Customer visit: a space research society that flies one experiment at a time. It wants to prove that a craft can change its orbit by the push of sunlight alone.

They need a solar sail spacecraft with eight blades, each of which turns about its own long axis to steer. It is delivered stowed, on a ground stand. We build one a year at most. It is a premium job: a failure in orbit can't be mended.

What they ask:
- At least 500 m² of sail, fully out within five minutes of the command.
- Each blade turns 90° either way at 1°/s, and can be tried so while stowed on the stand.
- At most 110 kg in flight.
- Stowed room 1,150 mm across, 1,100 mm above the launcher's adapter face and 150 mm below it.
- The adapter has 18 M6 bolts on a 960 mm circle at 15° pitch, with every fourth place free. Two 8 mm pins stand opposite each other, midway between places.
- Launch loads of 10 g in any direction, then vacuum, with a third of each orbit in shadow.
- Equipment runs on 28 V. They want 40 W on average over an orbit.
- Nothing may have power before separation. One failed switch must neither wake the craft early nor leave it dead.
- It carries two cameras, an accelerometer and an ion analyser.
- The stand holds the mating face 500 to 700 mm above the floor and passes a 1,400 mm door with the craft on it.

We are a machine and sheet-metal shop. Moulds and press tools can't be paid back on one craft. We have no machine for making sails, so that work is done by hand from goods sold by the metre.

**Design reasoning**

**What sets the size**

Eight blades must give 500 m², so each needs at least 63 m². I take a triangle between two tubes that run 15.2 m from a knee, each turned 20° outward. It is 14.3 m long and 10.4 m wide: 14.3 × 10.4 / 2 = 74 m², or 592 m² in all. The blades fill 40° of each 45° sector.

Sunlight pushes this with only about 5 mN. Launch at 10 g sizes the structure, and trials on the ground size the drives.

**Fitting eight packs into 1,150 mm**

A packed blade is 322 mm long and 167 mm deep. Eight in one ring would touch until their inner faces stood about 346 mm out. The ring would then be about 1,060 mm across its corners, with little room for solar panels.

Two tiers of four, staggered by 45°, let the inner faces stand at 166 mm. Turned on end, a pack reaches about 165 mm from its axis, so two tiers need 330 mm between them. I put them 398 mm apart, so that the upper packs also clear the shut solar panels. The platform, 1,000 mm across, stays the widest part.

**Tubes that weigh almost nothing**

Sixteen tubes of 15.7 m make 251 m. Coiled steel tape 100 mm wide and 0.1 mm thick would weigh 20 kg. Polyester tube 100 mm across with a 0.02 mm wall weighs 2.2 kg. With steel the 100 kg craft would pass its limit, so gas unrolls the blades and there are no unrolling motors.

A roll left free would outrun its gas and the tubes would buckle. Hook and loop tape on each tube's edge peels at 10 N, and 10 N over 7,850 mm² keeps 1.3 kPa in the tube. A 1.4 mm restrictor then feeds about 0.14 m/s, so 15.6 m takes 111 s.

The knees are held by tape that peels at 2.5 kPa. They open only when the roll has stopped and pressure rises toward 9 kPa: 10 from the regulator, less 1 across the check valve. The sail is 5 µm aluminised polyester, cut, taped, pleated and wound by hand.

At launch one aramid cord holds both ends of the roll's core in two forks. The roll weighs about 1.1 kg, so 10 g lift each end with 55 N. The cord, at 120 N, presses each with about 220 N. It touches no film. The cover's tie runs through the same thermal cutter, so one cut frees both.

**Turning a blade**

In orbit, bringing an open blade of some 7 kg m² to 1°/s in 2 s takes 0.06 N m. On the stand, 3 kg of root and roll, even 50 mm out of balance, asks 1.5 N m. A small stepper holds only 0.18 N m, so direct drive fails there. At half of that, through a 100 to 1 strain wave reducer at 70%, it gives 0.09 × 100 × 0.7 = 6.3 N m. I rate the axis at 3 N m; the reducer is rated at 5. The motor turns at only 17 rpm.

The motor sits inside the hub. A preloaded pair of 20 × 37 × 9 angular contact bearings carries the hollow shaft. At 10 g the 3 kg root, about 110 mm beyond them, loads the pair with 32 N m. Proximity switches trip near 92°, and a hardened pin in an arc groove stops the blade near 96°. Gas and leads cross the joint in loose loops, so no rotary seal is needed.

**Carrying 10 g to the rim**

The column is 6061-T6 tube, 130 mm across. Above the lower hub's bottom seam lie about 11.6 kg m of mass times height, which makes 1,160 N m at 10 g. Eight M6 at 59.5 mm radius then see 2 × 1,160 / (8 × 0.0595) = 4.9 kN each. They are set to 7 kN, so this seam stays shut. The hub's top seam sees 6.0 kN a screw, so the scatter in tightening has to be worked out there.

A bare column would put its whole foot moment into the platform on a 150 mm circle. Four milled stays take load from the column out to the platform near the adapter's bolts. I estimate 7.0 kN and 111 MPa in a stay, still to be tested. Its three M8 toe screws, at 15 kN each and friction of 0.2, grip 9 kN.

The platform is routed from 20 mm plate, with a 6 mm skin and 16 mm ribs. Its pockets have 12 mm corners for a stout cutter. The adapter's free places take the six M10 bolts to the stand.

**Panels that clear the way**

Four panels stand under the upper packs, leaning in 12.5°. Their tips reach about 487 mm above the rim, and an upper pack turned on end comes down to about 503. With the upper tier 30 mm lower it would strike them, and could turn only with the panels open. In orbit the panels open first, since an open cover, turned with its blade, would reach a shut one. Two torsion springs open each panel against viscous dampers. A pin puller holds it until then, with a rubber snubber pressing out the play.

Opened, the cells face down, and the platform shades their two inner rows. Strings run lengthwise, so each loses 4 of 18 cells. The other 14 give about 31 V after the diodes. Eight strings × 31 V × 0.32 A = 79 W, about 73 W after the trackers. With a third of the orbit in shadow that is 49 W, before battery losses.

**Power, safety and gas**

A bought power unit and a 28 V, 16 Ah battery hang under the platform with the computer, gyros and radios. It has four main switches, two in series on each of two parallel lines; a single one that stuck would wake the craft early or leave it dead. One line waits for two separation switches in series on opposite sides of the rim. Two more form a second chain, for the other line. A safing unit cuts drives, jets and releases together.

Two nitrogen bottles feed the blades. Two more feed eight small jets through a ring main. The pipes over the bay lie low, below the sweep of the packs. Long cables under the platform run in clips, and each hung unit has its own plug.

**Making one of each**

Column parts are turned, and the hubs and middle tube also milled. Brackets, posts and shelves are laser-cut plate, with milled feet where a face must locate. The bay cover is spun. The radome and antenna cone are printed in nylon, which lets radio through. None of this needs a closed mould or press tool; the spun cover and the packs' cloth ends need only simple forms. The stand is welded S235: an eight-sided frame of 60 × 80 box section on four legs. Its pads are tapped after welding, when distortion is over.

**Assembly and service**

The platform goes onto the stand with its hung units fitted. Then come lower tube, board boxes, bay cover, stays and ring main; then lower hub, bottles, middle tube and upper hub. The top deck follows. Drives are built on the bench. Tubes are bonded and leak-tested in the open before each roll is corded down and covered. Panels come last. Boards can be changed from below through hatches.

**Check against the brief**

- Sail area: met, 592 m².
- Opening time: missed. At full flow, unrolling takes 111 s. Knee tape that held to 5 kPa would need about 330 s more, which makes over seven minutes. Ours lets go at 2.5 kPa: 330 × (2.5 − 1.3) / (5 − 1.3) = 107 s, so 218 s in all. But the gas pipes that several blades share, 5 and 7 mm, can't feed all eight at full flow. That takes 8 × 2 × 7,850 mm² × 0.14 m/s × 1.3 / 10 = 2.3 l/s at 10 kPa, and the 3 mm way in the tee alone passes at most 1.4. The bores of pipes, tee, tier valves and regulator outlet have to be worked out, and a path for wider pipes past the bottles and hose loops. Tests must show that flow, and that the tape still holds while the roll runs.
- Blade travel and speed: 90° either way met, with switches outside it; 1°/s under load to be tested.
- Trial while stowed: met for all eight blades. The upper four clear the shut panels by 503 − 487 = 16 mm. The lower four clear the stays by 116 − 111 = 5 mm, which sagging cloth could use up, so that must be gauged first.
- Flight mass: to be tested on the scales. The budget is 100 kg, but rough estimates add up to as much as 108, so the margin to 110 is thin.
- Stowed room: met. 1,000 mm across, 1,026 above the adapter face, 100 below it.
- Adapter: met, 18 holes and two pin holes on the 960 mm circle.
- 10 g, vacuum and shadow: to be tested.
- Supply: 28 V met. About 47 W average after losses, against 40, with the panels square to the sun. At 32° off only 40 is left, so the orbit's sun angles have to be worked out and the supply tested.
- Separation safety: met, by two chains of separation switches and a line of two main switches to each. If one of these sticks shut, its partner in series keeps the craft asleep; if one sticks open, the other line wakes it.
- Instruments: met, all four have seats and a 28 V supply; the accelerometer shares its outlet with the navigation receiver.
- Stand: met, 590 mm to the mating face and 1,262 mm over the trunnions.
- Cost: not costed.

Trade-offs I accept, and points that stay open:
- There is no brake. The tray lies to one side of the axis, and whether the unpowered motor's detent holds that at 10 g isn't shown. If the sum fails, the root needs a counterweight or a lock.
- A stalled motor can put 0.18 × 100 × 0.7 = 12.6 N m on a reducer rated at 5. The drivers' 0.5 A limit must come down before release.
- The hinge springs work near 940 MPa, fit for tens of openings and not for millions.
- The platform's underside and the larger sheets leave the machine with raw edges, and one cable passes 0.5 mm from a brace. The edges can cut whoever changes a board, so we deburr them all by hand before assembly. The cable could still chafe at launch, and needs a tie or sleeve that isn't in the model yet.
- The driver chips have no heat vias under their pads. Their heat in vacuum is still to be calculated, and vias added if they run too hot.
- The uncoated boards need dry storage.
- The lower hub takes eight set-ups.

The model that follows doesn't have the wider gas pipes yet. We can't release it until they are settled.

design.py (build123d, millimetres) builds the pieces and their assembly, and ends with product, the parts list, where each made piece names the folder of its shop programs. Part 1 of 5:

FILE: design.py
"""A solar sail spacecraft with eight pitching blades, stowed, on its ground stand."""

import math
from typing import NamedTuple

from build123d import *


UP = (Align.CENTER, Align.CENTER, Align.MIN)
DOWN = (Align.CENTER, Align.CENTER, Align.MAX)
FLIP = Rot(180, 0, 0)
COARSE = {2: 0.4, 2.5: 0.45, 3: 0.5, 4: 0.7, 5: 0.8, 6: 1, 8: 1.25, 10: 1.5}
CLEAR = {2: 2.4, 2.5: 2.9, 3: 3.4, 4: 4.5, 5: 5.5, 6: 6.6, 8: 9, 10: 11}
SIDES = (-1, 1)
DRILL_POINT = 118


def sin(degrees):
    return math.sin(math.radians(degrees))


def cos(degrees):
    return math.cos(math.radians(degrees))


def tan(degrees):
    return math.tan(math.radians(degrees))


def every(count, start=0):
    """Evenly spaced azimuths. Azimuth 0 is the front (-y), and 90 is the right (+x)."""
    return [start + 360 * k / count for k in range(count)]


def polar(radius, azimuth, z=0):
    """A place at that radius and azimuth, with -y pointing outward."""
    return Rot(0, 0, azimuth) * Pos(0, -radius, z)


def ring(pcd, count, z, start=0):
    return [polar(pcd / 2, a, z) for a in every(count, start)]


def radial(d, z, azimuths):
    """Places on a cylinder, with +z pointing outward."""
    return [polar(d / 2, a, z) * Rot(90, 0, 0) for a in azimuths]


def corners(x, y, z=0):
    return [Pos(i * x, j * y, z) for i in SIDES for j in SIDES]


def under(spots):
    return [spot * FLIP for spot in spots]


def lifted(spots, by):
    return [spot * Pos(0, 0, by) for spot in spots]


def within(places, spots):
    return [place * spot for place in places for spot in spots]


class Holes(NamedTuple):
    """Like holes. Each spot lies in a mouth, with +z pointing out of the metal."""

    spots: list
    d: float
    depth: float
    kind: str = "drill"  # drill, ream or tap (through), or blind drill, blind ream or blind tap
    fine: float = 0  # pitch of a fine thread
    sink: float = 0  # diameter of a countersink

    @property
    def pitch(self):
        return self.fine or COARSE[self.d]


def drilled(*sets):
    """The metal that these holes take away; a blind thread has three pitches of core hole under it, and other blind holes end in the drill's point."""
    out = []
    for holes in sets:
        tool = Solid.make_cylinder(holes.d / 2, holes.depth + 1, Plane.XY.offset(-holes.depth))
        if holes.kind == "blind tap":
            tool += Solid.make_cylinder((holes.d - holes.pitch) / 2, holes.depth, Plane.XY.offset(-holes.depth - 3 * holes.pitch))
        elif "blind" in holes.kind:
            tool += Pos(0, 0, -holes.depth) * FLIP * Solid.make_cone(holes.d / 2 - 0.1, 0, (holes.d / 2 - 0.1) / tan(DRILL_POINT / 2))
        if holes.sink:
            tool += Solid.make_cone(0, holes.sink / 2, holes.sink / 2, Plane.XY.offset(-holes.sink / 2))
        out += [spot * tool for spot in holes.spots]
    return out


def half_section(*points):
    """Half of a turned piece, from corners (diameter, z) or (diameter, z, chamfer)."""
    spots = [Vector(p[0] / 2, p[1]) for p in points]
    line = []
    for k, (spot, p) in enumerate(zip(spots, points)):
        neighbours = (spots[k - 1], spots[(k + 1) % len(spots)])
        line += [spot + (n - spot).normalized() * p[2] for n in neighbours] if len(p) > 2 else [spot]
    return Plane.XZ * Face(Wire.make_polygon(line))


def outline(*points):
    """A flat outline from corners (x, y) or (x, y, radius)."""
    face = Face(Wire.make_polygon([p[:2] for p in points]))
    for x, y, radius in (p for p in points if len(p) > 2):
        face = face.fillet_2d(radius, [face.vertices().sort_by_distance((x, y, 0))[0]])
    return face if face.normal_at().Z > 0 else -face


# ---------------------------------------------------------------- sizes
# Heights of the craft count from the top of the platform's rim.
RIM_HEIGHT = 600  # above the floor
CRAFT = Pos(0, 0, RIM_HEIGHT)

# Platform
PLATFORM_D, DECK_D, RIM_T, DECK_Z = 1000, 910, 10, 10
STEP_CHAMFER, RIM_CHAMFER = 4, 2
SKIN = 6  # over the pockets
RIB_W, RIB_AZ, POCKET_R = 16, 33.75, 12
# Pockets: inner and outer radius, half the angle between their ribs, and azimuths
POCKETS = {"wide": (92, 290, RIB_AZ, every(4)), "narrow": (120, 290, 45 - RIB_AZ, every(4, 45)), "outer": (314, 436, 22.5, every(8))}
RIM_PCD, RIM_AZ = 960, 7
STAND_BOLTS = Holes(ring(RIM_PCD, 6, 0, RIM_AZ), CLEAR[10], RIM_T)
LAUNCHER_HOLES = Holes([s for k, s in enumerate(ring(RIM_PCD, 24, 0, RIM_AZ)) if k % 4], CLEAR[6], RIM_T)
CABLE_HOLE_R = 265
CABLE_HOLES = Holes(ring(2 * CABLE_HOLE_R, 4, DECK_Z, 45), 32, SKIN)
LAUNCHER_DOWELS = Holes(ring(RIM_PCD, 2, 0, RIM_AZ + 97.5), 8, RIM_T, "ream")  # for the pins of the launcher's adapter
SEPARATION_SEATS = Holes([polar(RIM_PCD / 2, a + across) for across in (0, 180) for a in (42, 46)], 8, RIM_T, "tap", fine=1)

# Ground stand: an eight-sided frame with long and short sides
STAND_AZ, LONG_REACH, SHORT_REACH = -5, 515, 545
BEAM_W, BEAM_H, BEAM_WALL, BEAM_R, BEAM_MITRE = 60, 80, 2, 4, 22.5
LONG_BEAM = 2 * ((SHORT_REACH - BEAM_W / 2) / sin(45) - (LONG_REACH - BEAM_W / 2))
SHORT_BEAM = 2 * ((LONG_REACH - BEAM_W / 2) / sin(45) - (SHORT_REACH - BEAM_W / 2))
PAD_W, PAD_L, LONG_PAD_L, PAD_T, PAD_INNER = 62, 60, 80, 12, 464  # the long pads lie across the short sides
PAD_THREAD = Holes([Pos(0, PAD_INNER - RIM_PCD / 2, PAD_T)], 10, PAD_T, "tap")
BEAM_TOP = RIM_HEIGHT - RIM_T - PAD_T
LEG_D, LEG_WALL, SHOE_D, STAND_PLATE = 32, 3, 90, 6
LEG_PLATE, LEG_IN = (90, BEAM_W - 2 * BEAM_R), 20  # spreads a leg's moment to the beam's sides
LEG_L = BEAM_TOP - BEAM_H - 2 * STAND_PLATE
GUSSET = (44, 65, 22)  # width at the top, height, width at the bottom
CORNER_ARM, CORNER_W = 62, 44
TRUNNION_PLATE, TRUNNION_D, TRUNNION_WALL, TRUNNION_L = (120, 96), 60, 4, 80

# Column
COLUMN_D, COLUMN_WALL, SPIGOT_L, SPIGOT_PLAY, SPIGOT_BORE = 130, 5, 20, 0.2, 108  # inside
COLUMN_BORE = COLUMN_D - 2 * COLUMN_WALL
SPIGOT_D = COLUMN_BORE - SPIGOT_PLAY
SEAM_AZ, SEAM_IN = every(8, 15), 12  # radial screws at the upper hub and their distance from the seam, which 10 g bend with 130 N m
LOWER_Z, UPPER_Z = 270, 668  # the two tiers of pitch axes; an upper pack turned on end clears the shut panels by 16
HUB_D, HUB_H, HUB_FLAT, HUB_SEAT_DEPTH, SHELF_T = 150, 84, 66, 23, 6
LOWER_HUB_RIM, LOWER_HUB_BORE, HUB_PILOT = (160, 24), 102, 8  # the rim's diameter and height
FOOT_D, FOOT_T, FOOT_PCD, FOOT_PILOT, FOOT_PLAY = 170, 10, 150, 5, 0.15  # the lower tube's flange
LOWER_TUBE_L, THICK_FROM = LOWER_Z - HUB_H / 2 - DECK_Z, 100  # from here up its bore is the spigots', for the threads of stays and hub
UPPER_SHELF_Z = LOWER_Z + HUB_H / 2
MID_TUBE_Z = UPPER_SHELF_Z + SHELF_T
MID_TUBE_L = UPPER_Z - HUB_H / 2 - MID_TUBE_Z
MID_FLANGE_D, MID_FLANGE_T, MID_FLANGE_PCD, FLANGE_ROOT = 162, 10, 146, 2
BAND_D, BAND_Z = 136, (436, 468)
PORT_D, PORT_AZ, PORT_Z = 12, -20, (392, 495)
SLOT_W, SLOT_AZ, SLOT_Z = 10, 0, (418, 462)
CAP_Z, CAP_H, CAP_HOLE = UPPER_Z + HUB_H / 2, 25, 50
WINDOW_Z = 72  # cable windows into the bay
FOOT_SCREWS = Holes(ring(FOOT_PCD, 12, FOOT_T), CLEAR[6], FOOT_T)
HUB_SEAMS = Holes([s for side in SIDES for s in radial(SPIGOT_D, side * (HUB_H / 2 + SEAM_IN), SEAM_AZ)], 5, 7, "tap")
HUB_CABLE_HOLES = Holes(radial(HUB_D, 0, every(4, 45)), 16, (HUB_D - LOWER_HUB_BORE) / 2 + 1)
LOWER_TUBE_WINDOWS = Holes(radial(COLUMN_D, WINDOW_Z - DECK_Z, every(8)), 25, 8)
MID_TUBE_SEAM = Holes(radial(COLUMN_D, MID_TUBE_L - SEAM_IN, SEAM_AZ), CLEAR[5], 6)
MID_TUBE_PORTS = Holes([s for z in PORT_Z for s in radial(COLUMN_D, z - MID_TUBE_Z, [PORT_AZ])], PORT_D, 6)
MID_TUBE_SPARES = Holes([s for d, z, a in ((COLUMN_D, 535, 27), (BAND_D, 445, 27), (COLUMN_D, 400, 27), (COLUMN_D, PORT_Z[0], -6)) for s in radial(d, z - MID_TUBE_Z, [a])],
                        4, 9, "tap")  # for handling fixtures, closed by screws
CAP_SEAM = Holes(radial(COLUMN_D, SEAM_IN, SEAM_AZ), CLEAR[5], 6)

# Both seams of the lower hub are drawn shut by eight M6 along the column, set to 7 kN each. 10 g bend them with 1160 and 760 N m: 4.9 and 6.0 kN a screw
HUB_BOLT_R, HUB_BOLT_SINK = (COLUMN_D + SPIGOT_BORE) / 4, (11, 6.5)  # the counterbores' diameter and depth
HUB_BOLTS = [polar(HUB_BOLT_R, a + side * 13) for a in every(4, 45) for side in SIDES]
FLANGE_BOLTS = [polar(MID_FLANGE_PCD / 2, a + side * 10) for a in every(4, 45) for side in SIDES]
LOWER_TUBE_THREADS = Holes(lifted(HUB_BOLTS, LOWER_TUBE_L), 6, 15, "blind tap")
HUB_BOLT_HOLES = Holes(lifted(HUB_BOLTS, HUB_H / 2 - HUB_BOLT_SINK[1]), CLEAR[6], HUB_H - HUB_BOLT_SINK[1])
HUB_COUNTERBORES = Holes(lifted(HUB_BOLTS, HUB_H / 2 + SHELF_T + HUB_PILOT), HUB_BOLT_SINK[0], SHELF_T + HUB_PILOT + HUB_BOLT_SINK[1])
HUB_FLANGE_THREADS = Holes(lifted(FLANGE_BOLTS, HUB_H / 2), 6, 16, "blind tap")
UPPER_SHELF_HOLES, MID_FLANGE_HOLES = Holes(FLANGE_BOLTS, CLEAR[6], SHELF_T), Holes(lifted(FLANGE_BOLTS, MID_FLANGE_T), CLEAR[6], MID_FLANGE_T)
# A dowel only clocks its seam: it is pressed into the lower piece, has play in the upper, and is shut in by their blind holes
DOWEL, DOWEL_IN, DOWEL_PLAY = (6, 20), 10, 0.3
LOWER_DOWEL, UPPER_DOWEL = polar(HUB_BOLT_R, 0), polar(MID_FLANGE_PCD / 2, 45)
FOOT_DOWELS = Holes(ring(FOOT_PCD, 2, FOOT_T, 15), DOWEL[0] + DOWEL_PLAY, FOOT_T)
LOWER_TUBE_DOWEL = Holes(lifted([LOWER_DOWEL], LOWER_TUBE_L), DOWEL[0], DOWEL_IN, "blind ream")
HUB_DOWEL = Holes(lifted([UPPER_DOWEL], HUB_H / 2), DOWEL[0], DOWEL_IN, "blind ream")
HUB_DOWEL_HOLE = Holes(under(lifted([LOWER_DOWEL], -HUB_H / 2)), FOOT_DOWELS.d, DOWEL[1] - DOWEL_IN + 1, "blind drill")
SHELF_DOWEL_HOLE = Holes([UPPER_DOWEL], FOOT_DOWELS.d, SHELF_T)
MID_FLANGE_DOWEL_HOLE = Holes(under([UPPER_DOWEL]), FOOT_DOWELS.d, HUB_DOWEL_HOLE.depth - SHELF_T, "blind drill")

# Gas bottles between two shelves
LOWER_SHELF_TOP, LOWER_SHELF_W, UPPER_SHELF_W, SHELF_PLAY = 119, 252, 280, 0.5
BOTTLE_D, BOTTLE_WALL, BOTTLE_R, BOTTLE_AZ, LOWER_SEAT, UPPER_SEAT = 90, 3, 130, every(4, 45), 44, 76
CUSHION_T, CUSHION_SQUEEZE = 3, 0.6


def seat_depth(seat):
    """From a shelf's face to the centre of the bottle's end that lies in its cushion."""
    return math.sqrt((BOTTLE_D / 2 + CUSHION_T - CUSHION_SQUEEZE) ** 2 - seat**2 / 4)


def clamp_threads(width):
    """In the edge of a shelf, outside each bottle."""
    return Holes(radial(2 * BOTTLE_R * (1 - sin(45)) + width, -SHELF_T / 2, BOTTLE_AZ), 3, 12, "tap")


BOTTLE_LOW, BOTTLE_HIGH = LOWER_SHELF_TOP + seat_depth(LOWER_SEAT), UPPER_SHELF_Z - seat_depth(UPPER_SEAT)
LOWER_CLAMP_THREADS, UPPER_CLAMP_THREADS, CLAMP_REACH = clamp_threads(LOWER_SHELF_W), clamp_threads(UPPER_SHELF_W), 8
RISER_D, RISER_BORE, RISER_L, RISER_R, RISER_AZ = 15, 7, 293, 140, every(4, 66)
GAS_SEAL, FITTING_H, ROOT_STUD, RISER_STUD = (8.2, 11.4, 1), 16, 8, 16  # a sealing ring DIN 7603 A for M8; the hose fittings' height and studs
RISER_SEATS = Holes([polar(RISER_R, a) for a in RISER_AZ], 8.2, SHELF_T)
RISER_THREADS = Holes([Pos(0, 0, RISER_L), FLIP], 8, RISER_STUD + 1, "tap", fine=1)
TIER_VALVE, TIER_VALVES = (44, 30, 26), [polar(105, a) for a in every(2)]

# Stays from the platform's edge, over the bay, to the column
STAY_AZ, STAY_T, STAY_W, STAY_TOE_W, STAY_TOE_T, STAY_FILLET = every(4, RIM_AZ), 10, 36, 22, 12, 10
KNEE_R, KNEE_Z, STAY_LOW_SLOPE, STAY_HIGH_SLOPE = 325, 71, 27, 17
STAY_SOLE, STAY_TAPER = (390, 451), (77, 100)  # from and to; the taper counts from the knee, in line with the upper slope
LUG_R, LUG_TOP, STAY_POCKET_W, STAY_POCKET_R, STAY_FLOOR = 80, 163, 24, 5, 5
SLOPE, HIGH_SLOPE = (Pos(0, -KNEE_R, KNEE_Z) * Rot(slope, 0, 0) for slope in (STAY_LOW_SLOPE, STAY_HIGH_SLOPE))  # the top of each slope; -y runs down it
# 10 g load a stay with 7.0 kN and 111 MPa at most. Three M8 at the toe and two at the head, class A4-80, are set to 15 kN each on bare faces, so the toe grips 9 kN
STAY_TOE = Holes([Pos(0, -443, DECK_Z + STAY_TOE_T)], CLEAR[8], STAY_TOE_T)
STAY_SOLE_THREADS = Holes(under([Pos(0, -r, DECK_Z) for r in (403, 423)]), 8, 2 * STAY_TOE_T, "tap")
STAY_LUG_HOLES = Holes([s for z in (133, 153) for s in radial(2 * LUG_R, z, [0])], CLEAR[8], LUG_R - COLUMN_D / 2 + 1)
STAY_HEAD = Holes([Pos(0, -r, LOWER_SHELF_TOP + STAY_FLOOR) for r in (98, 116)], CLEAR[5], STAY_FLOOR)
STAY_TURNS = [Rot(0, 0, a) for a in STAY_AZ]
LOWER_TUBE_STAY_THREADS = Holes(within([Pos(0, 0, -DECK_Z)], within(STAY_TURNS, lifted(STAY_LUG_HOLES.spots, COLUMN_D / 2 - LUG_R))), 8, 12, "tap")

# Ring main, jets and regulators. The main stands on the deck, as the jets do, and passes clear over the stays; so 10 g put no more than 80 MPa on a jet's pipe
MAIN_D, MAIN_WALL, MAIN_R = 10, 1, 342
STANDOFF, STANDOFF_AF, STANDOFF_THREAD = (55, SKIN), 8, 10  # length and stud
CLIP_W, CLIP_LOOP, CLIP_LEGS, CLIP_REACH = 12, 0.7, 1.2, 8  # P-clips: width, from the seat to the bore, both legs, and from the bore to the screw
MAIN_Z = DECK_Z + STANDOFF[0] + CLIP_LOOP + MAIN_D / 2
MAIN_POSTS = [polar(MAIN_R + MAIN_D / 2 + CLIP_REACH, a + side * 15, DECK_Z) for a in every(4, 45) for side in SIDES]
REGULATOR_DOWN, REGULATOR_SCREWS = 62, 16
STAY_THREADS = Holes([SLOPE * Pos(0, side * REGULATOR_SCREWS - REGULATOR_DOWN) for side in SIDES], 4, 7.5, "blind tap")
JET_R, JET_AZ, JET_TOP, JET_THREAD = 420, every(4, -8) + every(4, 18), 26, SKIN + 6  # four roll jets, then four for pitch and yaw
JET_CANT = 20  # turns a roll jet's plume outward, clear of the hung units
PIPE_D, PIPE_WALL, PIPE_BEND_R, PIPE_IN, PIPE_END_Z = 5, 0.8, 20, 1.5, 18
MAIN_BRANCHES = Holes(radial(2 * MAIN_R + MAIN_D, 0, JET_AZ), PIPE_D + 0.1, 3)
MAIN_INLET_AZ = 176
MAIN_INLET = Holes(radial(2 * MAIN_R + MAIN_D, 0, [MAIN_INLET_AZ]), PIPE_D + 0.1, 3)
SERVICE_PORTS = [polar(425, -18, DECK_Z), polar(428, 41, DECK_Z), polar(425, 162, DECK_Z)]  # fill, test
VENT_PORT, EARTH_STUD = polar(418, 12, DECK_Z), polar(400, 22.5, DECK_Z)

# Equipment bay
BAY_D, BAY_WALL, BAY_H, BAY_PCD, NOTCH = 616, 12, 30, 604, (18, 14)
NOTCH_AZ = every(12, 15)
DOME_T, DOME_R, DOME_FLANGE_R, DOME_TOP, DOME_KNUCKLE, DOME_ROOT_R, DOME_HOLE = 2, 282, 316, 111, 32, 4, 132
DOME_Z = DECK_Z + BAY_H
CLAMP_RING = (580, 636, 6)  # inside, outside, thickness
BAY_SCREWS = ring(BAY_PCD, 12, 0)
BOX, BOX_ROOM, BOX_CORNER_R, LID_T = (156, 106, 50), (128, 100), 8.5, 5
BOX_NOTCH, BOX_WALL = (70, 20), (BOX[1] - BOX_ROOM[1]) / 2
BOX_SCREWS = Holes(corners(71, 44, BOX[2]), CLEAR[5], BOX[2])
BOARD, BOARD_HOLES, BOARD_LIFT = (122, 94, 1.6), (56, 42), 6  # it hangs from the lid, with its sockets toward the hatch
HATCH, HATCH_EAR = (134, 108, 4), 52
HATCH_SCREWS = corners(71, 16)
BOARD_THREADS = Holes(corners(*BOARD_HOLES, LID_T), 3, LID_T, "tap")
MOTOR_PLUGS, SENSOR_PLUGS, BUS_PLUG = [(x, -38) for x in (-39, -13, 13, 39)], [(x, 36) for x in (-36, -12, 12, 36)], (-52, 8)
RELEASE_PLUGS = {"supply": (52, 18), "arming": (38, 14), "jets": (-30, -34), "valves": (28, -34), "pullers": (-2, -34), "sensors": (-52, 14),
                 "lower bus": (24, 36), "upper bus": (-24, 36)}
BOXES = [polar(178, a, DECK_Z) for a in (0, 180, 90)]  # lower drivers, upper drivers, releases
EAR, EAR_T = 12, 4  # fixing ears of the bought units
PLUG_D, SMALL_PLUG_D, PLUG_L = 14, 10, 8  # their keyed sockets, M14 x 1 and M10 x 1
NAV_UNIT, ACCEL_UNIT = (90, 90, 45), (56, 60, 40)
NAV_AT, ACCEL_AT = under(within([polar(208, 270, DECK_Z - SKIN)], [Pos(-40, 0), Pos(58, 0)]))
SAFING_UNIT, SAFING_AT = (98, 50, 36), polar(352, -10, DECK_Z)
HUNG_UNIT, HUNG_AT = (148, 90, 95), under([polar(375, a, DECK_Z - SKIN) for a in every(4, 45)])
HUNG_ROWS = (-35, 35)
POWER_UNIT, POWER_AT, POWER_ROWS = (204, 70, 64), polar(355, 90, DECK_Z - SKIN) * FLIP, (-25, 25)
POWER_PITCH, POWER_TIERS = 26, (26, 52)  # its sockets, in two rows of eight
DECK_SOCKET_NECK = (18, SKIN + 1)  # two more stand up through the deck: for the safety plug and the umbilical
DECK_SOCKETS = under([Pos(side * 86, 12, -DECK_SOCKET_NECK[1]) for side in SIDES])
DECK_SOCKET_HOLES = Holes(lifted(within([POWER_AT], DECK_SOCKETS), SKIN - DECK_SOCKET_NECK[1]), DECK_SOCKET_NECK[0] + 2, SKIN)
LOWER_SUN_AT = polar(370, 180, DECK_Z - SKIN) * Rot(0, 180, 0)  # looks the way the open panels do
BATTERY, BATTERY_SCREW_R = (204, 200, 100), 130
BATTERY_SCREWS = [Pos(i * BATTERY_SCREW_R * cos(RIB_AZ), j * BATTERY_SCREW_R * sin(RIB_AZ)) for i in SIDES for j in SIDES]
BATTERY_CABLE = 10
BATTERY_POST = Pos(238, -POWER_PITCH / 2 - BATTERY_CABLE / 2 - CLIP_REACH, DECK_Z)  # carries that cable's clip
TRUNK_D, TRUNK_R, TRUNK_CLIP_AZ = 14, 293, (-26, -2, 22, 154, 178, 202, 238)  # the harness runs in clips under the platform's ring rib
TRUNK_Z = -RIM_T - CLIP_LOOP - TRUNK_D / 2
TRUNK_CLIP_SEATS = [polar(TRUNK_R + TRUNK_D / 2 + CLIP_REACH, a, DECK_Z) for a in TRUNK_CLIP_AZ]


def ears(size, rows=(0,)):
    """Where a unit's screws pass its ears, on its seat."""
    return [Pos(side * (size[0] + EAR) / 2, y) for side in SIDES for y in rows]


# Pitch drive. Its z is the distance from the column's axis.
DRIVES = [CRAFT * s * Rot(0, 0, 180) for s in radial(0, LOWER_Z, every(4))] + [CRAFT * s for s in radial(0, UPPER_Z, every(4, 45))]
PITCH_RANGE, PITCH_OVERRUN, RATIO = 90, 5, 100
MOTOR_S, MOTOR_L, MOTOR_HOLES, MOTOR_PILOT, MOTOR_SHAFT, MOTOR_SHAFT_L = 35, 34, 26, 22, 5, 22  # NEMA 14
STRAIN_WAVE_CUP_OD = 40  # circular spline outer diameter, h7
STRAIN_WAVE_CUP_W = 5  # circular spline width
STRAIN_WAVE_CUP_PCD = 35  # its bolt circle
STRAIN_WAVE_CUP_N = 6  # its screws, class 12.9; some makers drill 16 from size 17 up
STRAIN_WAVE_CUP_HOLE = 2.9  # its screw holes
STRAIN_WAVE_CUP_L = 25.8  # length over all
STRAIN_WAVE_CUP_PD = 27.94  # pitch diameter of the teeth
STRAIN_WAVE_CUP_BOSS = 17.5  # output boss diameter
STRAIN_WAVE_CUP_BORE = 7  # output boss bore, H7
STRAIN_WAVE_CUP_BPCD = 12.5  # output bolt circle
STRAIN_WAVE_CUP_BN = 6  # output screws
STRAIN_WAVE_CUP_BHOLE = 2.4  # output screw holes
STRAIN_WAVE_CUP_P = 3.6  # how far the input hub stands above the circular spline
STRAIN_WAVE_CUP_HUB = 12.5  # input hub diameter
STRAIN_WAVE_CUP_SHAFT = 5  # motor shaft bore, H7
STRAIN_WAVE_CUP_KEY = 0  # keyway width; 0: held by set screws alone
STRAIN_WAVE_CUP_KH = 0  # keyway depth in the hub
STRAIN_WAVE_CUP_SET = 2  # set screws in the hub, two at 90 degrees
CUP_L, CUP_BOSS_T = STRAIN_WAVE_CUP_L - STRAIN_WAVE_CUP_W - STRAIN_WAVE_CUP_P, 2.35
BEARING_BORE, BEARING_D, BEARING_W, BEARING_RING = 20, 37, 9, 26  # 71904
DRIVE_PILOT, FLANGE_D, FLANGE_PCD, FLANGE_T, HOUSING_D, CAP_PCD, PLATE_PILOT = 50, 70, 62, 6, 54, 45, 44
PLATE_WEB, PLATE_T = 4.5, 13
FLANGE_Z = HUB_FLAT + PLATE_T
SPLINE_Z = HUB_FLAT + 16
CUP_Z = SPLINE_Z + CUP_L
SET_SCREW_Z = SPLINE_Z - 6.8
BEARING_Z = 103
NUT_Z, NUT_T = BEARING_Z + 2 * BEARING_W, 6
RETAINER_Z = NUT_Z + 2
HOUSING_END = RETAINER_Z - 0.3  # so that the retainer clamps the bearings' outer rings
CAM_Z, CAM_T, CAM_R, CAM_LOBE = 128, 4, 11, (15.5, 5)
LIMIT_LEAD = 11  # the lobe's edge runs 9 degrees ahead, so a switch trips 2 degrees past the range
SWITCH_THREAD, SWITCH_L, SWITCH_GAP = 18.5, 24.5, 0.6
ENCODER_Z, ENCODER_T, RETAINER_END, DRIVE_CAP_T = 133, 7, 141, 4
SHAFT_COLLAR, SHAFT_END_D, SHAFT_END, SHAFT_BORE, LABYRINTH_D = 25, 16, 165, 5, 26
YOKE_Z, YOKE_T, YOKE_W, YOKE_H, YOKE_R = 146, 20, 128, 88, 20
CRADLE_Z = YOKE_Z + YOKE_T
SHAFT_FLAT = 7.2  # clocks the limit cam
KEY, KEY_L, KEY_DEPTH, KEY_Z, KEYWAY_TO = 5, 16, 3, 155.5, 10.3  # DIN 6885
STOP_PIN_D, STOP_PIN_L, STOP_GROOVE = 5, 26, (6, 4.5)  # the groove's width and depth
GAS_Y, GAS_Z, SPIGOT_X, SPIGOT_Z, BOSS_D = -16, YOKE_Z + 11, 53, CRADLE_Z + 12, 20
TUBE_D, SPIGOT_H, SPIGOT_STEM, SPIGOT_WAY, SEAL_SEAT = 100, 18, 12, 4, (15.1, 1.2)
CUFF_BORE, CUFF_T, CUFF_Z, BAND_T, BAND_W = TUBE_D + 0.1, 0.5, (1, 20), 0.7, 9
RESTRICTOR = 1.4  # in the root fitting
ENCODER_RING = (30, 1.5, 1.2)  # bore, cord and squeezed height of the O-ring that presses the encoder to its seat
DRIVE_SCREWS = ring(FLANGE_PCD, 4, 0, 45)  # clear of the limit switches
PLATE_SCREWS = ring(FLANGE_PCD, 2, 0, 22.5)
CAP_SCREWS = ring(CAP_PCD, 4, 0, 45)
MOTOR_SCREWS = Holes(corners(MOTOR_HOLES / 2, MOTOR_HOLES / 2, HUB_FLAT + PLATE_WEB), CLEAR[3], PLATE_WEB)
PLATE_HOLES = Holes(lifted(DRIVE_SCREWS, FLANGE_Z), CLEAR[4], PLATE_T)
PLATE_THREADS = Holes(lifted(PLATE_SCREWS, FLANGE_Z), 3, 7.5, "blind tap")
PLATE_KEY_HOLES = Holes(radial(FLANGE_D, SET_SCREW_Z, (0, 90)), 3.5, 14)  # for the wave generator's set screws
HOUSING_HOLES = Holes(lifted(DRIVE_SCREWS, FLANGE_Z + FLANGE_T), CLEAR[4], FLANGE_T)
HOUSING_PLATE_HOLES = Holes(lifted(PLATE_SCREWS, FLANGE_Z + FLANGE_T), CLEAR[3], FLANGE_T)
HOUSING_SPLINE_THREADS = Holes(under(ring(STRAIN_WAVE_CUP_PCD, 6, SPLINE_Z)), 2.5, 8, "blind tap")
HOUSING_CAP_THREADS = Holes(lifted(CAP_SCREWS, HOUSING_END), 3, 9.5, "blind tap")
SHAFT_CUP_THREADS = Holes(under(ring(STRAIN_WAVE_CUP_BPCD, 6, CUP_Z)), 2, 5, "blind tap")
SHAFT_END_THREAD = Holes([Pos(0, 0, SHAFT_END)], 6, 14, "tap")
CLAMP_T = 1.5
CLAMP_HOLES = Holes(ring(STRAIN_WAVE_CUP_BPCD, 6, CLAMP_T), CLEAR[2], CLAMP_T)
RETAINER_HOLES = Holes(lifted(CAP_SCREWS, RETAINER_END), CLEAR[3], RETAINER_END - RETAINER_Z)
LIMIT_THREADS = Holes(radial(HOUSING_D, CAM_Z + CAM_T / 2, [180 + side * (PITCH_RANGE + LIMIT_LEAD) for side in SIDES]), 5, 11, "tap", fine=0.5)
ENCODER_OUTLET = Holes(radial(HOUSING_D, ENCODER_Z + ENCODER_T / 2, [180]), 4, 9.5)
ENCODER_SLOT = 3  # from the outlet to the retainer's mouth, so that the encoder goes in with its lead
DRIVE_SOCKET, DRIVE_SOCKET_Z = 14, 97  # the sensors' and the cutter's leads end in this socket
DRIVE_SOCKET_SEAT = Holes(radial(HOUSING_D, DRIVE_SOCKET_Z, [180]), 5, 6, "blind tap")
DRIVE_CAP_HOLES = Holes(lifted(CAP_SCREWS, RETAINER_END + DRIVE_CAP_T), CLEAR[3], DRIVE_CAP_T, sink=6.8)
STOP_PIN_SEAT = Holes([polar(CAP_PCD / 2, 0, RETAINER_END + DRIVE_CAP_T)], STOP_PIN_D, DRIVE_CAP_T, "ream")
RETAINER_PIN_SEAT = Holes(lifted(STOP_PIN_SEAT.spots, -DRIVE_CAP_T), STOP_PIN_D - 0.03, RETAINER_END - RETAINER_Z, "ream")  # a press fit
HUB_DRIVE_THREADS = Holes(within(radial(2 * HUB_FLAT, 0, every(4)), DRIVE_SCREWS), 4, 7.5, "blind tap")
SPIGOTS = [Pos(side * SPIGOT_X, GAS_Y, SPIGOT_Z) for side in SIDES]  # parallel, and as far apart as the tubes lie in the roll
YOKE_SPIGOT_THREADS = Holes(SPIGOTS, 10, SPIGOT_STEM + 1.5, "tap", fine=1)
YOKE_SPIGOT_CORES = Holes(SPIGOTS, 9, SPIGOT_STEM + 3)
YOKE_SPIGOT_WAYS = Holes(SPIGOTS, SPIGOT_WAY, SPIGOT_Z - GAS_Z, "blind drill")
YOKE_CRADLE_THREADS = Holes([Pos(side * x, y, CRADLE_Z) for x, y in ((40, 28), (24, -37)) for side in SIDES], 4, 9.5, "blind tap")
GAS_VENT, GAS_INLET = (Pos(side * YOKE_W / 2, GAS_Y, GAS_Z) * Rot(0, side * 90, 0) for side in SIDES)
YOKE_PORT_THREADS = Holes([GAS_VENT, GAS_INLET], 8, ROOT_STUD + 1, "tap", fine=1)
YOKE_PASSAGE = Holes([GAS_INLET], 7, YOKE_W)
CORD_D, CORD_Y, STRAP_POST, STRAP_STUD, VENT_VALVE = 1.5, 39, (11, 26), (4, 7), (12, 22)  # the hold-down cord, the case of cutter and tensioner, and the vent
CORD_Z = CRADLE_Z + STRAP_POST[1] - 7
CUTTER_SEAT = Holes([Pos(0, CORD_Y, CRADLE_Z)], STRAP_STUD[0], 8.5, "blind tap")

# Blade pack, in the drive's frame
PACK_R, WRAP_L, WRAP_T, NOSE_Z = 76, 266, 0.5, 257  # the nose is the centre of the cover's front curve
CRADLE_T, CRADLE_W, CRADLE_TOP, CRADLE_R, TRAY_W, TRAY_END, LIP_H, LIP_W = 2, 270, 70, 40, 240, 292, 14, 150
ROLL_Z, ROLL_L, ROLL_D, CORE_D, CORE_WALL = 275, 4 * SPIGOT_X, 112, 24, 1
JOURNAL_D, CORE_END_SEAT, CORE_END_COLLAR, SHEAVE, SHEAVE_GROOVE = 16, 12, 2, (22, 5), (18, 2)  # diameter and width of the last two
CHEEK_T, CHEEK_W, CHEEK_H, CHEEK_SLOT, CHEEK_ROWS = 8, 92, 125, JOURNAL_D + 0.3, (-30, 30)
CHEEK_SHOULDER, CHEEK_NECK, CHEEK_HOLE = (56, 26), (30, 75), (26, 30)  # width and height of each
JOURNAL_END = CORE_END_COLLAR + CHEEK_T + 1
CHEEK_X = ROLL_L / 2 + 0.5 + CHEEK_T / 2
CORE_L = ROLL_L - 2 * CORE_END_COLLAR
CHEEK_THREADS = Holes([Pos(y, 0, CHEEK_T / 2) * Rot(90, 0, 0) for y in CHEEK_ROWS], 4, 9.5, "blind tap")
TENSIONER_SEAT = CUTTER_SEAT._replace(spots=[Pos(-CORD_Y, CHEEK_SHOULDER[1], CHEEK_T / 2) * Rot(-90, 0, 0)])
FAIRLEAD = Holes(within([Pos(CORD_Y, CORD_Z - CRADLE_Z - CRADLE_T)], [Pos(0, 0, CHEEK_T), FLIP]), 3, CHEEK_T / 2, sink=7)
CHEEK_SCREWS = [Pos(side * CHEEK_X, y, CRADLE_Z) for side in SIDES for y in CHEEK_ROWS]
CRADLE_TAPER = (-40, -66)
TRAY_HOLE_D, TRAY_HOLE_Z, TRAY_HOLE_X = 30, 205, (-84, -28, 28, 84)
TACK_HOLE_D, TACK_HOLE_Z, TACK_HOLE_X = 4, 254, range(-100, 101, 20)  # the cover is laced on through these
WASHER_HOLE, WINDOW_PLAY, LEAD_HOLE = 25, 1.5, (-16, 52, 6)  # the lead's hole: x, y, diameter
BACK_Z = CRADLE_Z + CRADLE_T + PACK_R  # centre of the cover's rear curve
PACK_Z = (BACK_Z + NOSE_Z) / 2
WRAP_OPEN, WRAP_HINGE_Y = 110, -math.sqrt((PACK_R - WRAP_T / 2) ** 2 - (TRAY_END - NOSE_Z) ** 2)  # the wrap folds back over the tray's front edge
BATTEN, TIE_D, WRAP_GAP = (1.5, 6), 1, 1.2  # the tie passes this gap between wrap and back
WRAP_LEAN, WRAP_FOOT_R = 15, 2  # the cover's back leans in to a foot that is bonded to the cradle
WRAP_BACK = (PACK_R - WRAP_T / 2) * (1 - sin(WRAP_LEAN)) / cos(WRAP_LEAN) - (WRAP_FOOT_R + WRAP_T / 2) / tan((90 - WRAP_LEAN) / 2)
WRAP_FOOT, WRAP_NOTCH = 10, 4  # the foot is only as wide as the cradle's straight edge; beside it the cloth ends this far above the plate
END_H, END_SKIRT, END_T = 28, 6, 1
FLAP_W, FLAP_GAP = 60, 26
HOOP_D, HOOP_WALL, HOOP_BOTTOM = 8, 1.5, -82
HOOP_Z = CRADLE_Z - HOOP_D / 2

# Blade: a triangle of 74 m2 of film between two tubes, 15 m out and 10.4 m wide
# Tubes: plain from the spigot on, with a heat-sealed tip, and one mitred knee that turns each outward. The knee's spare wedge is tucked in under hook tape,
#   which peels at 2.5 kPa. So both run out straight and side by side, and spread only when the roll has stopped and the pressure rises to 9 kPa.
# Film: gores across the blade, lapped and taped, and taped to the tubes' inner creases from knee to tip; a cord in the tip's hem joins the tubes.
# Packing: the film is pleated like a fan about the knees, and each tube is flattened with a gusset in each side to the width of its diameter.
#   The brake tape lies on the tubes' outer 40 mm, hooks on one face and loops on the other, clear of the film. All is wound onto the core from the tip.
TUBE_L, TUBE_KNEE, SPLAY = 15700, 500, 20
GORE_W, GORE_LAP, TAPE_W = 1000, 10, 40
PLEAT_W = ROLL_L - 2 * TAPE_W
BLADE_L = TUBE_L - (ROLL_Z - SPIGOT_Z)  # the roll's run
BLADE_SPREAD = round((TUBE_L - TUBE_KNEE) * sin(SPLAY))

# Solar panel: x along its hinge, y up its face, z out of its face
PANEL_AZ, HINGE_R, HINGE_Z, LEAN = every(4, 45), 397, 87, 12.5
PANEL_W, PANEL_Y, FRAME_T, RAIL_W, HEEL, PANEL_GAP, FACE_T = 235, (18, 406), 12, 14, 20, 6, 2
PANEL_OPEN = 90 + LEAN
PANEL = Pos(0, -HINGE_R, HINGE_Z) * Rot(90 - LEAN, 0, 0)
FACE_Z = FRAME_T / 2 + PANEL_GAP
CELL, CELL_PITCH, CELL_COLUMNS, CELL_ROWS = (52.5, 37.5, 0.5), (54, 40.5), 4, 9
STRING_COLUMNS = 2  # a string runs out along one column and back along the next, so the platform's shadow takes four cells of each
LATCH_Y, LATCH_BACK, LATCH_PAD, EYE_T, EYE_SIZE, EYE_X = 380, 14, (36, 358), 6, (30, 22), -10.5
FACE_ROWS = [PANEL_Y[0] + RAIL_W / 2 + k * (PANEL_Y[1] - PANEL_Y[0] - RAIL_W) / 4 for k in range(5)]
# The face is screwed all round its edge and bonded to posts on the middle rail, so that no field of it rings under 250 Hz
FACE_SCREWS = [Pos(x, y) for x in (-56, 0, 56) for y in FACE_ROWS[::4]] + [Pos(side * 112, y) for side in SIDES for y in FACE_ROWS]
FACE_POSTS = [Pos(0, y) for y in FACE_ROWS[1:-1]]
INSULATOR, FACE_LEAD_HOLE = (CELL_COLUMNS * CELL_PITCH[0], CELL_ROWS * CELL_PITCH[1], 0.125), (-94, 46, 4.5)  # the hole's x, y and diameter
WING_SOCKET_SEAT = DRIVE_SOCKET_SEAT._replace(spots=under([Pos((RAIL_W - PANEL_W) / 2, FACE_LEAD_HOLE[1], -FRAME_T / 2)]))
FRAME_THREADS = Holes(lifted(FACE_SCREWS, FRAME_T / 2), 3, FRAME_T, "tap")
PIN_D, PIN_L, PIN_FLAT, BUSH = 6, 62, 2, (8, 8, 12, 1)  # bush: outside, length, flange, flange thickness
PIN_FLATS = ((2, 10), (26, PIN_L))  # for the set screws and the damper
PIN_COLLAR, PIN_COLLAR_GAP = (12, 8), 0.3  # DIN 705 A 6; it keeps the damper on its dogs
DAMPER_D, DAMPER_L, DAMPER_FLANGE, DOG_D, DOG_L, DOG_Y = 18, 26, (24, 1.5), 3, 5, 7
LUGS = [Pos(side * PANEL_W / 2, 0, 0) * Rot(0, side * 90, 0) for side in SIDES]
FRAME_BUSH_SEATS = Holes(LUGS, BUSH[0], RAIL_W, "ream")
FRAME_DOG_HOLES = Holes(within(LUGS, [Pos(0, side * DOG_Y) for side in SIDES]), DOG_D, RAIL_W, "ream")
FRAME_EYE_HOLES = Holes([Pos(EYE_X, LATCH_Y + side * 10, FRAME_T / 2) for side in SIDES], CLEAR[3], FRAME_T)
FRAME_SENSOR_THREAD = Holes([Pos(-100, PANEL_Y[1], 0) * Rot(-90, 0, 0)], 4, 8, "blind tap")
BUMPERS = [Pos(x, PANEL_Y[1], 0) * Rot(90, 0, 0) for x in (-70, 0, 70)]
EYE_THREADS = Holes([Pos(side * 10, 0, EYE_T / 2) * Rot(90, 0, 0) for side in SIDES], 3, 9.5, "blind tap")
EYE_SLOT, PULLER_PIN_D = (8, 5), 4  # the snubber presses the far side of the slot onto the pin

# Posts, springs and hold-down arm: x is the radius, y the height
EDGEWISE = Rot(0, 0, -90) * Rot(90, 0, 0)  # stands such an outline in the radial plane of azimuth 0
POST_T, POST_X = 12, PANEL_W / 2 + BUSH[3] + 0.2 + 6
SPRING_R, SPRING_WIRE, SPRING_TURNS, SPRING_PITCH, SPRING_LEGS, SPRING_PRELOAD, SPRING_X = 11, 2, 8, 2.3, (37, 35), 150, 90
BRACE_R, BRACE_T, BRACE_Z, BRACE_BAR = HINGE_R + SPRING_R + SPRING_WIRE / 2, 3, (24, 62), 8
POST_FOOT, POST_HEAD, POST_BACK, TOE_H = (358, 432), (375, 414, 70, 106), 388, 8
POST_OUTLINE = [(POST_FOOT[0], DECK_Z), (POST_FOOT[1], DECK_Z), (POST_FOOT[1], DECK_Z + TOE_H, 2), (BRACE_R, DECK_Z + TOE_H), (BRACE_R, BRACE_Z[1] + 2),
                (POST_HEAD[1], POST_HEAD[2]), (POST_HEAD[1], POST_HEAD[3], 8), (POST_HEAD[0], POST_HEAD[3], 4), (POST_HEAD[0], POST_HEAD[2], 4),
                (POST_BACK, POST_HEAD[2] - 12, 8), (POST_BACK, DECK_Z + TOE_H, 8), (POST_FOOT[0], DECK_Z + TOE_H, 2)]
STOP_HEAD = 10  # the head of an M6 screw stops the open panel's heel
STOP_AT = (HINGE_R - 15, HINGE_Z + FRAME_T / 2 + STOP_HEAD / 2)
POST_PIN_SEAT = Holes([Pos(HINGE_R, HINGE_Z, POST_T / 2)], PIN_D, POST_T, "ream")
POST_STOP_THREAD = Holes([Pos(*STOP_AT, POST_T / 2)], 6, POST_T, "tap")
POST_PIN_THREAD = Holes([Pos(POST_HEAD[1], HINGE_Z) * Rot(0, 90, 0)], 4, POST_HEAD[1] - HINGE_R - PIN_FLAT + 0.5, "tap")
POST_SWITCH_THREAD = Holes([Pos(STOP_AT[0], HINGE_Z - 2, POST_T / 2)], 5, POST_T, "tap", fine=0.5)
POST_SCREWS = Holes([Pos(r, DECK_Z + TOE_H, 0) * Rot(-90, 0, 0) for r in (POST_FOOT[0] + 8, POST_FOOT[1] - 8)], CLEAR[5], TOE_H)
BRACE_ROWS = (BRACE_Z[0] + 7, BRACE_Z[1] - 7)
POST_BRACE_THREADS = Holes([Pos(BRACE_R, z, 0) * Rot(0, 90, 0) for z in BRACE_ROWS], 4, 8.5, "blind tap")
POSTS = [Rot(0, 0, a) * Pos(side * POST_X, 0, 0) * EDGEWISE for a in PANEL_AZ for side in SIDES]


def on_panel(y, z):
    """Radius and height of a point of the shut panel."""
    return HINGE_R - y * sin(LEAN) + z * cos(LEAN), HINGE_Z + y * cos(LEAN) + z * sin(LEAN)


ARM_T, ARM_ROOT, ARM_BAR, ARM_SCREW_Z = 12, 76, 12, (481, 360)
ARM_SEAT, ARM_FEET = 64.6, ((352, 386), (472, 490))  # radius of the flats on the tube; from and to of each foot
ARM_SEATS = [(low - 2, high + 2) for low, high in ARM_FEET]
SNUBBER_Y, SNUBBER_PAD, SNUBBER_SQUEEZE, SNUBBER_STUD = LATCH_Y - 19, (12, 6), 0.9, 15  # the pad presses with 115 N, more than 10 g ask of the latch
ARM_NOSE, ARM_STEP = -FRAME_T / 2 - 1, -FRAME_T / 2 - 10
ARM_TIP = [on_panel(LATCH_Y + y, z) for y, z in ((-28, -40), (-28, ARM_STEP), (-9, ARM_STEP), (-9, ARM_NOSE), (10, ARM_NOSE))]
SNUBBER_THREAD = Holes([Pos(*on_panel(SNUBBER_Y, ARM_STEP)) * Rot(0, 0, LEAN) * Rot(0, 90, 0)], 6, 13, "blind tap")
LATCH_AT = on_panel(LATCH_Y, -FRAME_T / 2 - LATCH_BACK)
PULLER_THREAD = Holes([Pos(*LATCH_AT, ARM_T / 2)], 10, ARM_T, "tap", fine=1)
PULLER_STROKE = 10
ARM_SCREWS = Holes([Pos(ARM_ROOT, z, 0) * Rot(0, 90, 0) for z in ARM_SCREW_Z], CLEAR[4], ARM_ROOT - ARM_SEAT)
MID_TUBE_THREADS = Holes([s for z in ARM_SCREW_Z for s in radial(COLUMN_D, z - MID_TUBE_Z, PANEL_AZ)], 4, 6, "tap")

# Top deck
TOP_Z, TOP_T, TOP_R, TOP_HOLE = 865, 5, 112, 40
STRUT_D, STRUT_WALL, STRUT_FOOT, STRUT_HEAD = 10, 2, (50, 17), (98, 33)  # radius and azimuth of each end
STRUT_ENDS = [(polar(STRUT_FOOT[0], a + side * STRUT_FOOT[1], CAP_Z + CAP_H).position, polar(STRUT_HEAD[0], a + side * STRUT_HEAD[1], TOP_Z).position)
              for a in every(4) for side in SIDES]
STRUT_L = (STRUT_ENDS[0][1] - STRUT_ENDS[0][0]).length
STRUT_MITRE = (STRUT_ENDS[0][1] - STRUT_ENDS[0][0]).get_angle(Vector(0, 0, 1))
BOOM_END, BOOM_W, TAIL_END, TAIL_W = 246, 64, -132, 30
RADOME_D, RADOME_H, RADOME_SKIRT, RADOME_FLANGE, RADOME_WALL = 164, 70, 28, (190, 3), 2
RADOME_SCREWS = ring(178, 4, 0)
CONE_AT, LOBE_R, CONE_LIFT, DISC_D, DISC_T = (-113, -92), 32, 20, 112, 6
CONE_D, CONE_H, CONE_TIP, CONE_WALL, CONE_FLANGE = 80, 120, 9, 2, (98, 2)
DISC_Z = TOP_Z + TOP_T + CONE_LIFT
DISC_SCREWS, CONE_SCREWS = ring(44, 3, 0, 10), ring(90, 3, 0, 70)
HELIX_D, FEED_HOLE = 28, 16  # the feed's plug comes up through the deck
SMA_D, SMA_PITCH, SMA_NUT = 6.35, 0.706, 8  # SMA coaxial sockets, 1/4-36 UNS
BRACKET_T, CAMERA_TILT = 6, 42
RIGHT_CAMERA, RIGHT_CAMERA_AT = (104, 44, 44), (142, 810)
LEFT_CAMERA, LEFT_CAMERA_AT, LEFT_CAMERA_TILT = (52, 32, 32), (-146, 808), -35
RIGHT_BRACKET = [(150, TOP_Z), (222, TOP_Z), (222, TOP_Z - 12, 3), (118, 772, 6), (100, 790, 6), (150, 836, 10)]
LEFT_BRACKET = [(-128, TOP_Z), (-96, TOP_Z), (-96, 836, 4), (-122, 826, 4), (-122, 794, 6), (-140, 788, 6), (-164, 814, 4), (-178, 820), (-180, 834), (-128, 844, 6)]
RIGHT_BRACKET_THREADS = Holes([Pos(x, TOP_Z, BRACKET_T / 2) * Rot(-90, 0, 0) for x in (168, 188)], 3, 8.5, "blind tap")
LEFT_BRACKET_THREADS = Holes([Pos(x, TOP_Z, BRACKET_T / 2) * Rot(-90, 0, 0) for x in (-121, -103)], 3, 8.5, "blind tap")

RIGHT_CAMERA_PLACE = Pos(*RIGHT_CAMERA_AT, BRACKET_T) * Rot(0, 0, CAMERA_TILT)
LEFT_CAMERA_PLACE = Pos(*LEFT_CAMERA_AT, BRACKET_T) * Rot(0, 0, LEFT_CAMERA_TILT)
CAMERA_SCREWS = [Pos(side * 10, 0) for side in SIDES]
RIGHT_CAMERA_HOLES, LEFT_CAMERA_HOLES = (Holes(within([place], CAMERA_SCREWS), CLEAR[4], BRACKET_T) for place in (RIGHT_CAMERA_PLACE, LEFT_CAMERA_PLACE))
WHIP_SEAT = Holes([Pos(-179, 827, BRACKET_T / 2) * Rot(0, 0, 8) * Rot(0, -90, 0)], 3, 8, "blind tap")
BRACKET = Pos(0, BRACKET_T, 0) * Rot(90, 0, 0)  # both brackets hang in this plane
SUN_SENSOR, SUN_SENSOR_AT = (40, 30, 14), Pos(128, -14, 0)
ANALYSER_AT = Pos(210, -12, 0)
NAV_ANTENNA, NAV_ANTENNA_AT = (36, 30, 12), Pos(0, 42, 0) * Rot(0, 0, 180)  # under the radome
TOP_THREADS = [Holes(RADOME_SCREWS, 3, TOP_T, "tap"),
               Holes(within([Pos(*CONE_AT)], DISC_SCREWS) + within([SUN_SENSOR_AT], ears(SUN_SENSOR)) + within([NAV_ANTENNA_AT], ears(NAV_ANTENNA)), 4, TOP_T, "tap"),
               Holes([ANALYSER_AT], 5, TOP_T, "tap")]
TOP_BRACKET_HOLES = Holes(within([Pos(0, 0, -TOP_Z) * BRACKET], RIGHT_BRACKET_THREADS.spots + LEFT_BRACKET_THREADS.spots), CLEAR[3], TOP_T)

# Threads in the platform
PLATFORM_THREADS = [
    Holes(within(BOXES, HATCH_SCREWS) + within([SAFING_AT], ears(SAFING_UNIT))
          + lifted(under(within([NAV_AT], ears(NAV_UNIT)) + within([ACCEL_AT], ears(ACCEL_UNIT)) + within([LOWER_SUN_AT], ears(SUN_SENSOR))), SKIN), 4, SKIN, "tap"),
    Holes(lifted(BAY_SCREWS, DECK_Z) + lifted(within(POSTS, POST_SCREWS.spots), -TOE_H) + within(BOXES, lifted(BOX_SCREWS.spots, -BOX[2]))
          + lifted(under(within(HUNG_AT, ears(HUNG_UNIT, HUNG_ROWS)) + within([POWER_AT], ears(POWER_UNIT, POWER_ROWS))), SKIN)
          + [*MAIN_POSTS, BATTERY_POST, *TRUNK_CLIP_SEATS, EARTH_STUD], 5, DECK_Z + RIM_T, "tap"),
    Holes(ring(FOOT_PCD, 12, DECK_Z) + lifted(BATTERY_SCREWS, DECK_Z), 6, DECK_Z + RIM_T, "tap"),
    Holes(lifted(within(STAY_TURNS, STAY_TOE.spots), -STAY_TOE_T), 8, DECK_Z + RIM_T, "tap"),
    Holes([*SERVICE_PORTS, VENT_PORT], 6, SKIN, "tap"), SEPARATION_SEATS]
JET_HOLES = Holes([polar(JET_R, a, DECK_Z) for a in JET_AZ], 10.2, SKIN)
SOLE_HOLES = Holes(under(within(STAY_TURNS, STAY_SOLE_THREADS.spots)), CLEAR[8], SKIN)
PLATFORM_DOWELS = Holes(lifted(FOOT_DOWELS.spots, DECK_Z - FOOT_T), DOWEL[0], DECK_Z + RIM_T, "ream")


# ---------------------------------------------------------------- ground stand
def beam(length):
    with BuildPart() as part:
        with BuildSketch(Plane.YZ):
            RectangleRounded(BEAM_W, BEAM_H, BEAM_R)
            RectangleRounded(BEAM_W - 2 * BEAM_WALL, BEAM_H - 2 * BEAM_WALL, BEAM_R - BEAM_WALL, mode=Mode.SUBTRACT)
        extrude(amount=length, both=True)
        for side in SIDES:
            split(bisect_by=Plane((side * length / 2, 0, 0), z_dir=(-side * cos(BEAM_MITRE), -sin(BEAM_MITRE), 0)))
    return part.part


def tube(d, wall, length):
    with BuildPart() as part:
        Cylinder(d / 2, length, align=UP)
        Hole(d / 2 - wall)
    return part.part


def make_long_beam():
    return beam(LONG_BEAM)


def make_short_beam():
    return beam(SHORT_BEAM)


def make_stand_leg():
    return tube(LEG_D, LEG_WALL, LEG_L)


def make_stand_shoe():
    with BuildPart() as part:
        Cylinder(SHOE_D / 2, STAND_PLATE, align=UP)
        Hole(4)  # vents the leg
    return part.part


def make_leg_plate():
    with BuildPart() as part:
        with BuildSketch():
            RectangleRounded(*LEG_PLATE, 6)
        extrude(amount=STAND_PLATE)
    return part.part


def make_stand_gusset():
    top, high, bottom = GUSSET
    with BuildPart() as part:
        extrude(outline((0, 0), (0, -high), (bottom, -high, 3), (top, 0)), STAND_PLATE)
    return part.part


def make_corner_plate():
    """Lies on a mitre of the frame, with its outer corner at the origin."""
    arm = Vector(CORNER_ARM * cos(BEAM_MITRE), CORNER_ARM * sin(BEAM_MITRE))
    inner = arm + Vector(-sin(BEAM_MITRE), cos(BEAM_MITRE)) * CORNER_W
    with BuildPart() as part:
        extrude(outline((0, 0, 4), (arm.X, arm.Y, 3), (inner.X, inner.Y, 3), (-inner.X, inner.Y, 3), (-arm.X, arm.Y, 3)), STAND_PLATE)
    return part.part


def pad(length):
    """Its inner end is y = 0."""
    with BuildPart() as part:
        with BuildSketch():
            RectangleRounded(PAD_W, length, 3, align=(Align.CENTER, Align.MAX))
        extrude(amount=PAD_T)
        add(drilled(PAD_THREAD), mode=Mode.SUBTRACT)
    return part.part


def make_stand_pad():
    return pad(PAD_L)


def make_long_pad():
    return pad(LONG_PAD_L)


def make_trunnion_plate():
    with BuildPart() as part:
        with BuildSketch():
            RectangleRounded(*TRUNNION_PLATE, 20)
        extrude(amount=STAND_PLATE)
    return part.part


def make_trunnion():
    return tube(TRUNNION_D, TRUNNION_WALL, TRUNNION_L)


# ---------------------------------------------------------------- platform and column
def platform_pocket(inner, outer, half):
    """The pocket between a pair of ribs, at azimuth 0."""
    with BuildSketch() as sketch:
        Circle(outer)
        Circle(inner, mode=Mode.SUBTRACT)
        apex = RIB_W / 2 / sin(half)
        Polygon((0, -apex), (-PLATFORM_D * tan(half), -apex - PLATFORM_D), (PLATFORM_D * tan(half), -apex - PLATFORM_D), align=None, mode=Mode.INTERSECT)
        fillet(sketch.vertices(), POCKET_R)
    return sketch.sketch


def make_platform():
    with BuildPart() as part:
        revolve(half_section((COLUMN_D, -RIM_T), (PLATFORM_D, -RIM_T), (PLATFORM_D, 0, RIM_CHAMFER), (DECK_D, 0), (DECK_D, DECK_Z, STEP_CHAMFER), (COLUMN_D, DECK_Z, 0.5)), Axis.Z)
        with BuildSketch(Plane.XY.offset(-RIM_T)):
            for *size, azimuths in POCKETS.values():
                with PolarLocations(0, len(azimuths), azimuths[0]):
                    add(platform_pocket(*size))
        extrude(amount=RIM_T + DECK_Z - SKIN, mode=Mode.SUBTRACT)
        extrude([place * box_room() for place in BOXES], -SKIN, mode=Mode.SUBTRACT)  # the boards are changed through these
        add(drilled(STAND_BOLTS, LAUNCHER_HOLES, LAUNCHER_DOWELS, CABLE_HOLES, JET_HOLES, SOLE_HOLES, DECK_SOCKET_HOLES, PLATFORM_DOWELS, *PLATFORM_THREADS), mode=Mode.SUBTRACT)
    return part.part


def make_lower_tube():
    """With the flange that stands on the deck, at z = 0."""
    pilot = COLUMN_D - FOOT_PLAY
    with BuildPart() as part:
        revolve(half_section((COLUMN_BORE, -FOOT_PILOT, 0.5), (pilot, -FOOT_PILOT, 1), (pilot, 0), (FOOT_D, 0, 0.5), (FOOT_D, FOOT_T, 0.5), (COLUMN_D, FOOT_T, FLANGE_ROOT), (COLUMN_D, LOWER_TUBE_L, 0.5),
                             (SPIGOT_BORE, LOWER_TUBE_L, 0.8), (SPIGOT_BORE, THICK_FROM), (COLUMN_BORE, THICK_FROM - COLUMN_BORE + SPIGOT_BORE)), Axis.Z)
        add(drilled(FOOT_SCREWS, FOOT_DOWELS, LOWER_TUBE_WINDOWS, LOWER_TUBE_STAY_THREADS, LOWER_TUBE_THREADS, LOWER_TUBE_DOWEL), mode=Mode.SUBTRACT)
    return part.part


def hub(section, *holes):
    """A turned ring with four drive seats."""
    with BuildPart() as part:
        revolve(section, Axis.Z)
        Box(2 * HUB_FLAT, 2 * HUB_FLAT, 2 * HUB_H, mode=Mode.INTERSECT)
        seats = Holes(radial(2 * HUB_FLAT, 0, every(4)), DRIVE_PILOT, HUB_SEAT_DEPTH, sink=DRIVE_PILOT + 1)  # 50 H7
        add(drilled(seats, HUB_DRIVE_THREADS, HUB_CABLE_HOLES, *holes), mode=Mode.SUBTRACT)
    return part.part


def lower_hub_section():
    """Its lower pilot enters the lower tube; the upper one passes the shelf and enters the mid tube."""
    half, pilot = HUB_H / 2, SPIGOT_BORE - SPIGOT_PLAY
    low, high, (rim, rim_h) = -half - HUB_PILOT, half + SHELF_T + HUB_PILOT, LOWER_HUB_RIM
    return half_section((LOWER_HUB_BORE, low, 0.5), (pilot, low, 1), (pilot, -half), (HUB_D, -half, 0.5), (HUB_D, half - rim_h - (rim - HUB_D) / 2), (rim, half - rim_h),
                        (rim, half, 0.5), (SPIGOT_D, half), (SPIGOT_D, high, 1), (LOWER_HUB_BORE, high, 0.5))


def make_lower_hub():
    return hub(lower_hub_section(), HUB_COUNTERBORES, HUB_BOLT_HOLES, HUB_FLANGE_THREADS, HUB_DOWEL, HUB_DOWEL_HOLE)


def make_tier_hub():
    half, end = HUB_H / 2, HUB_H / 2 + SPIGOT_L
    section = half_section((SPIGOT_BORE, -end, 0.5), (SPIGOT_D, -end, 1), (SPIGOT_D, -half), (HUB_D, -half, 0.5),
                           (HUB_D, half, 0.5), (SPIGOT_D, half), (SPIGOT_D, end, 1), (SPIGOT_BORE, end, 0.5))
    return hub(section, HUB_SEAMS)
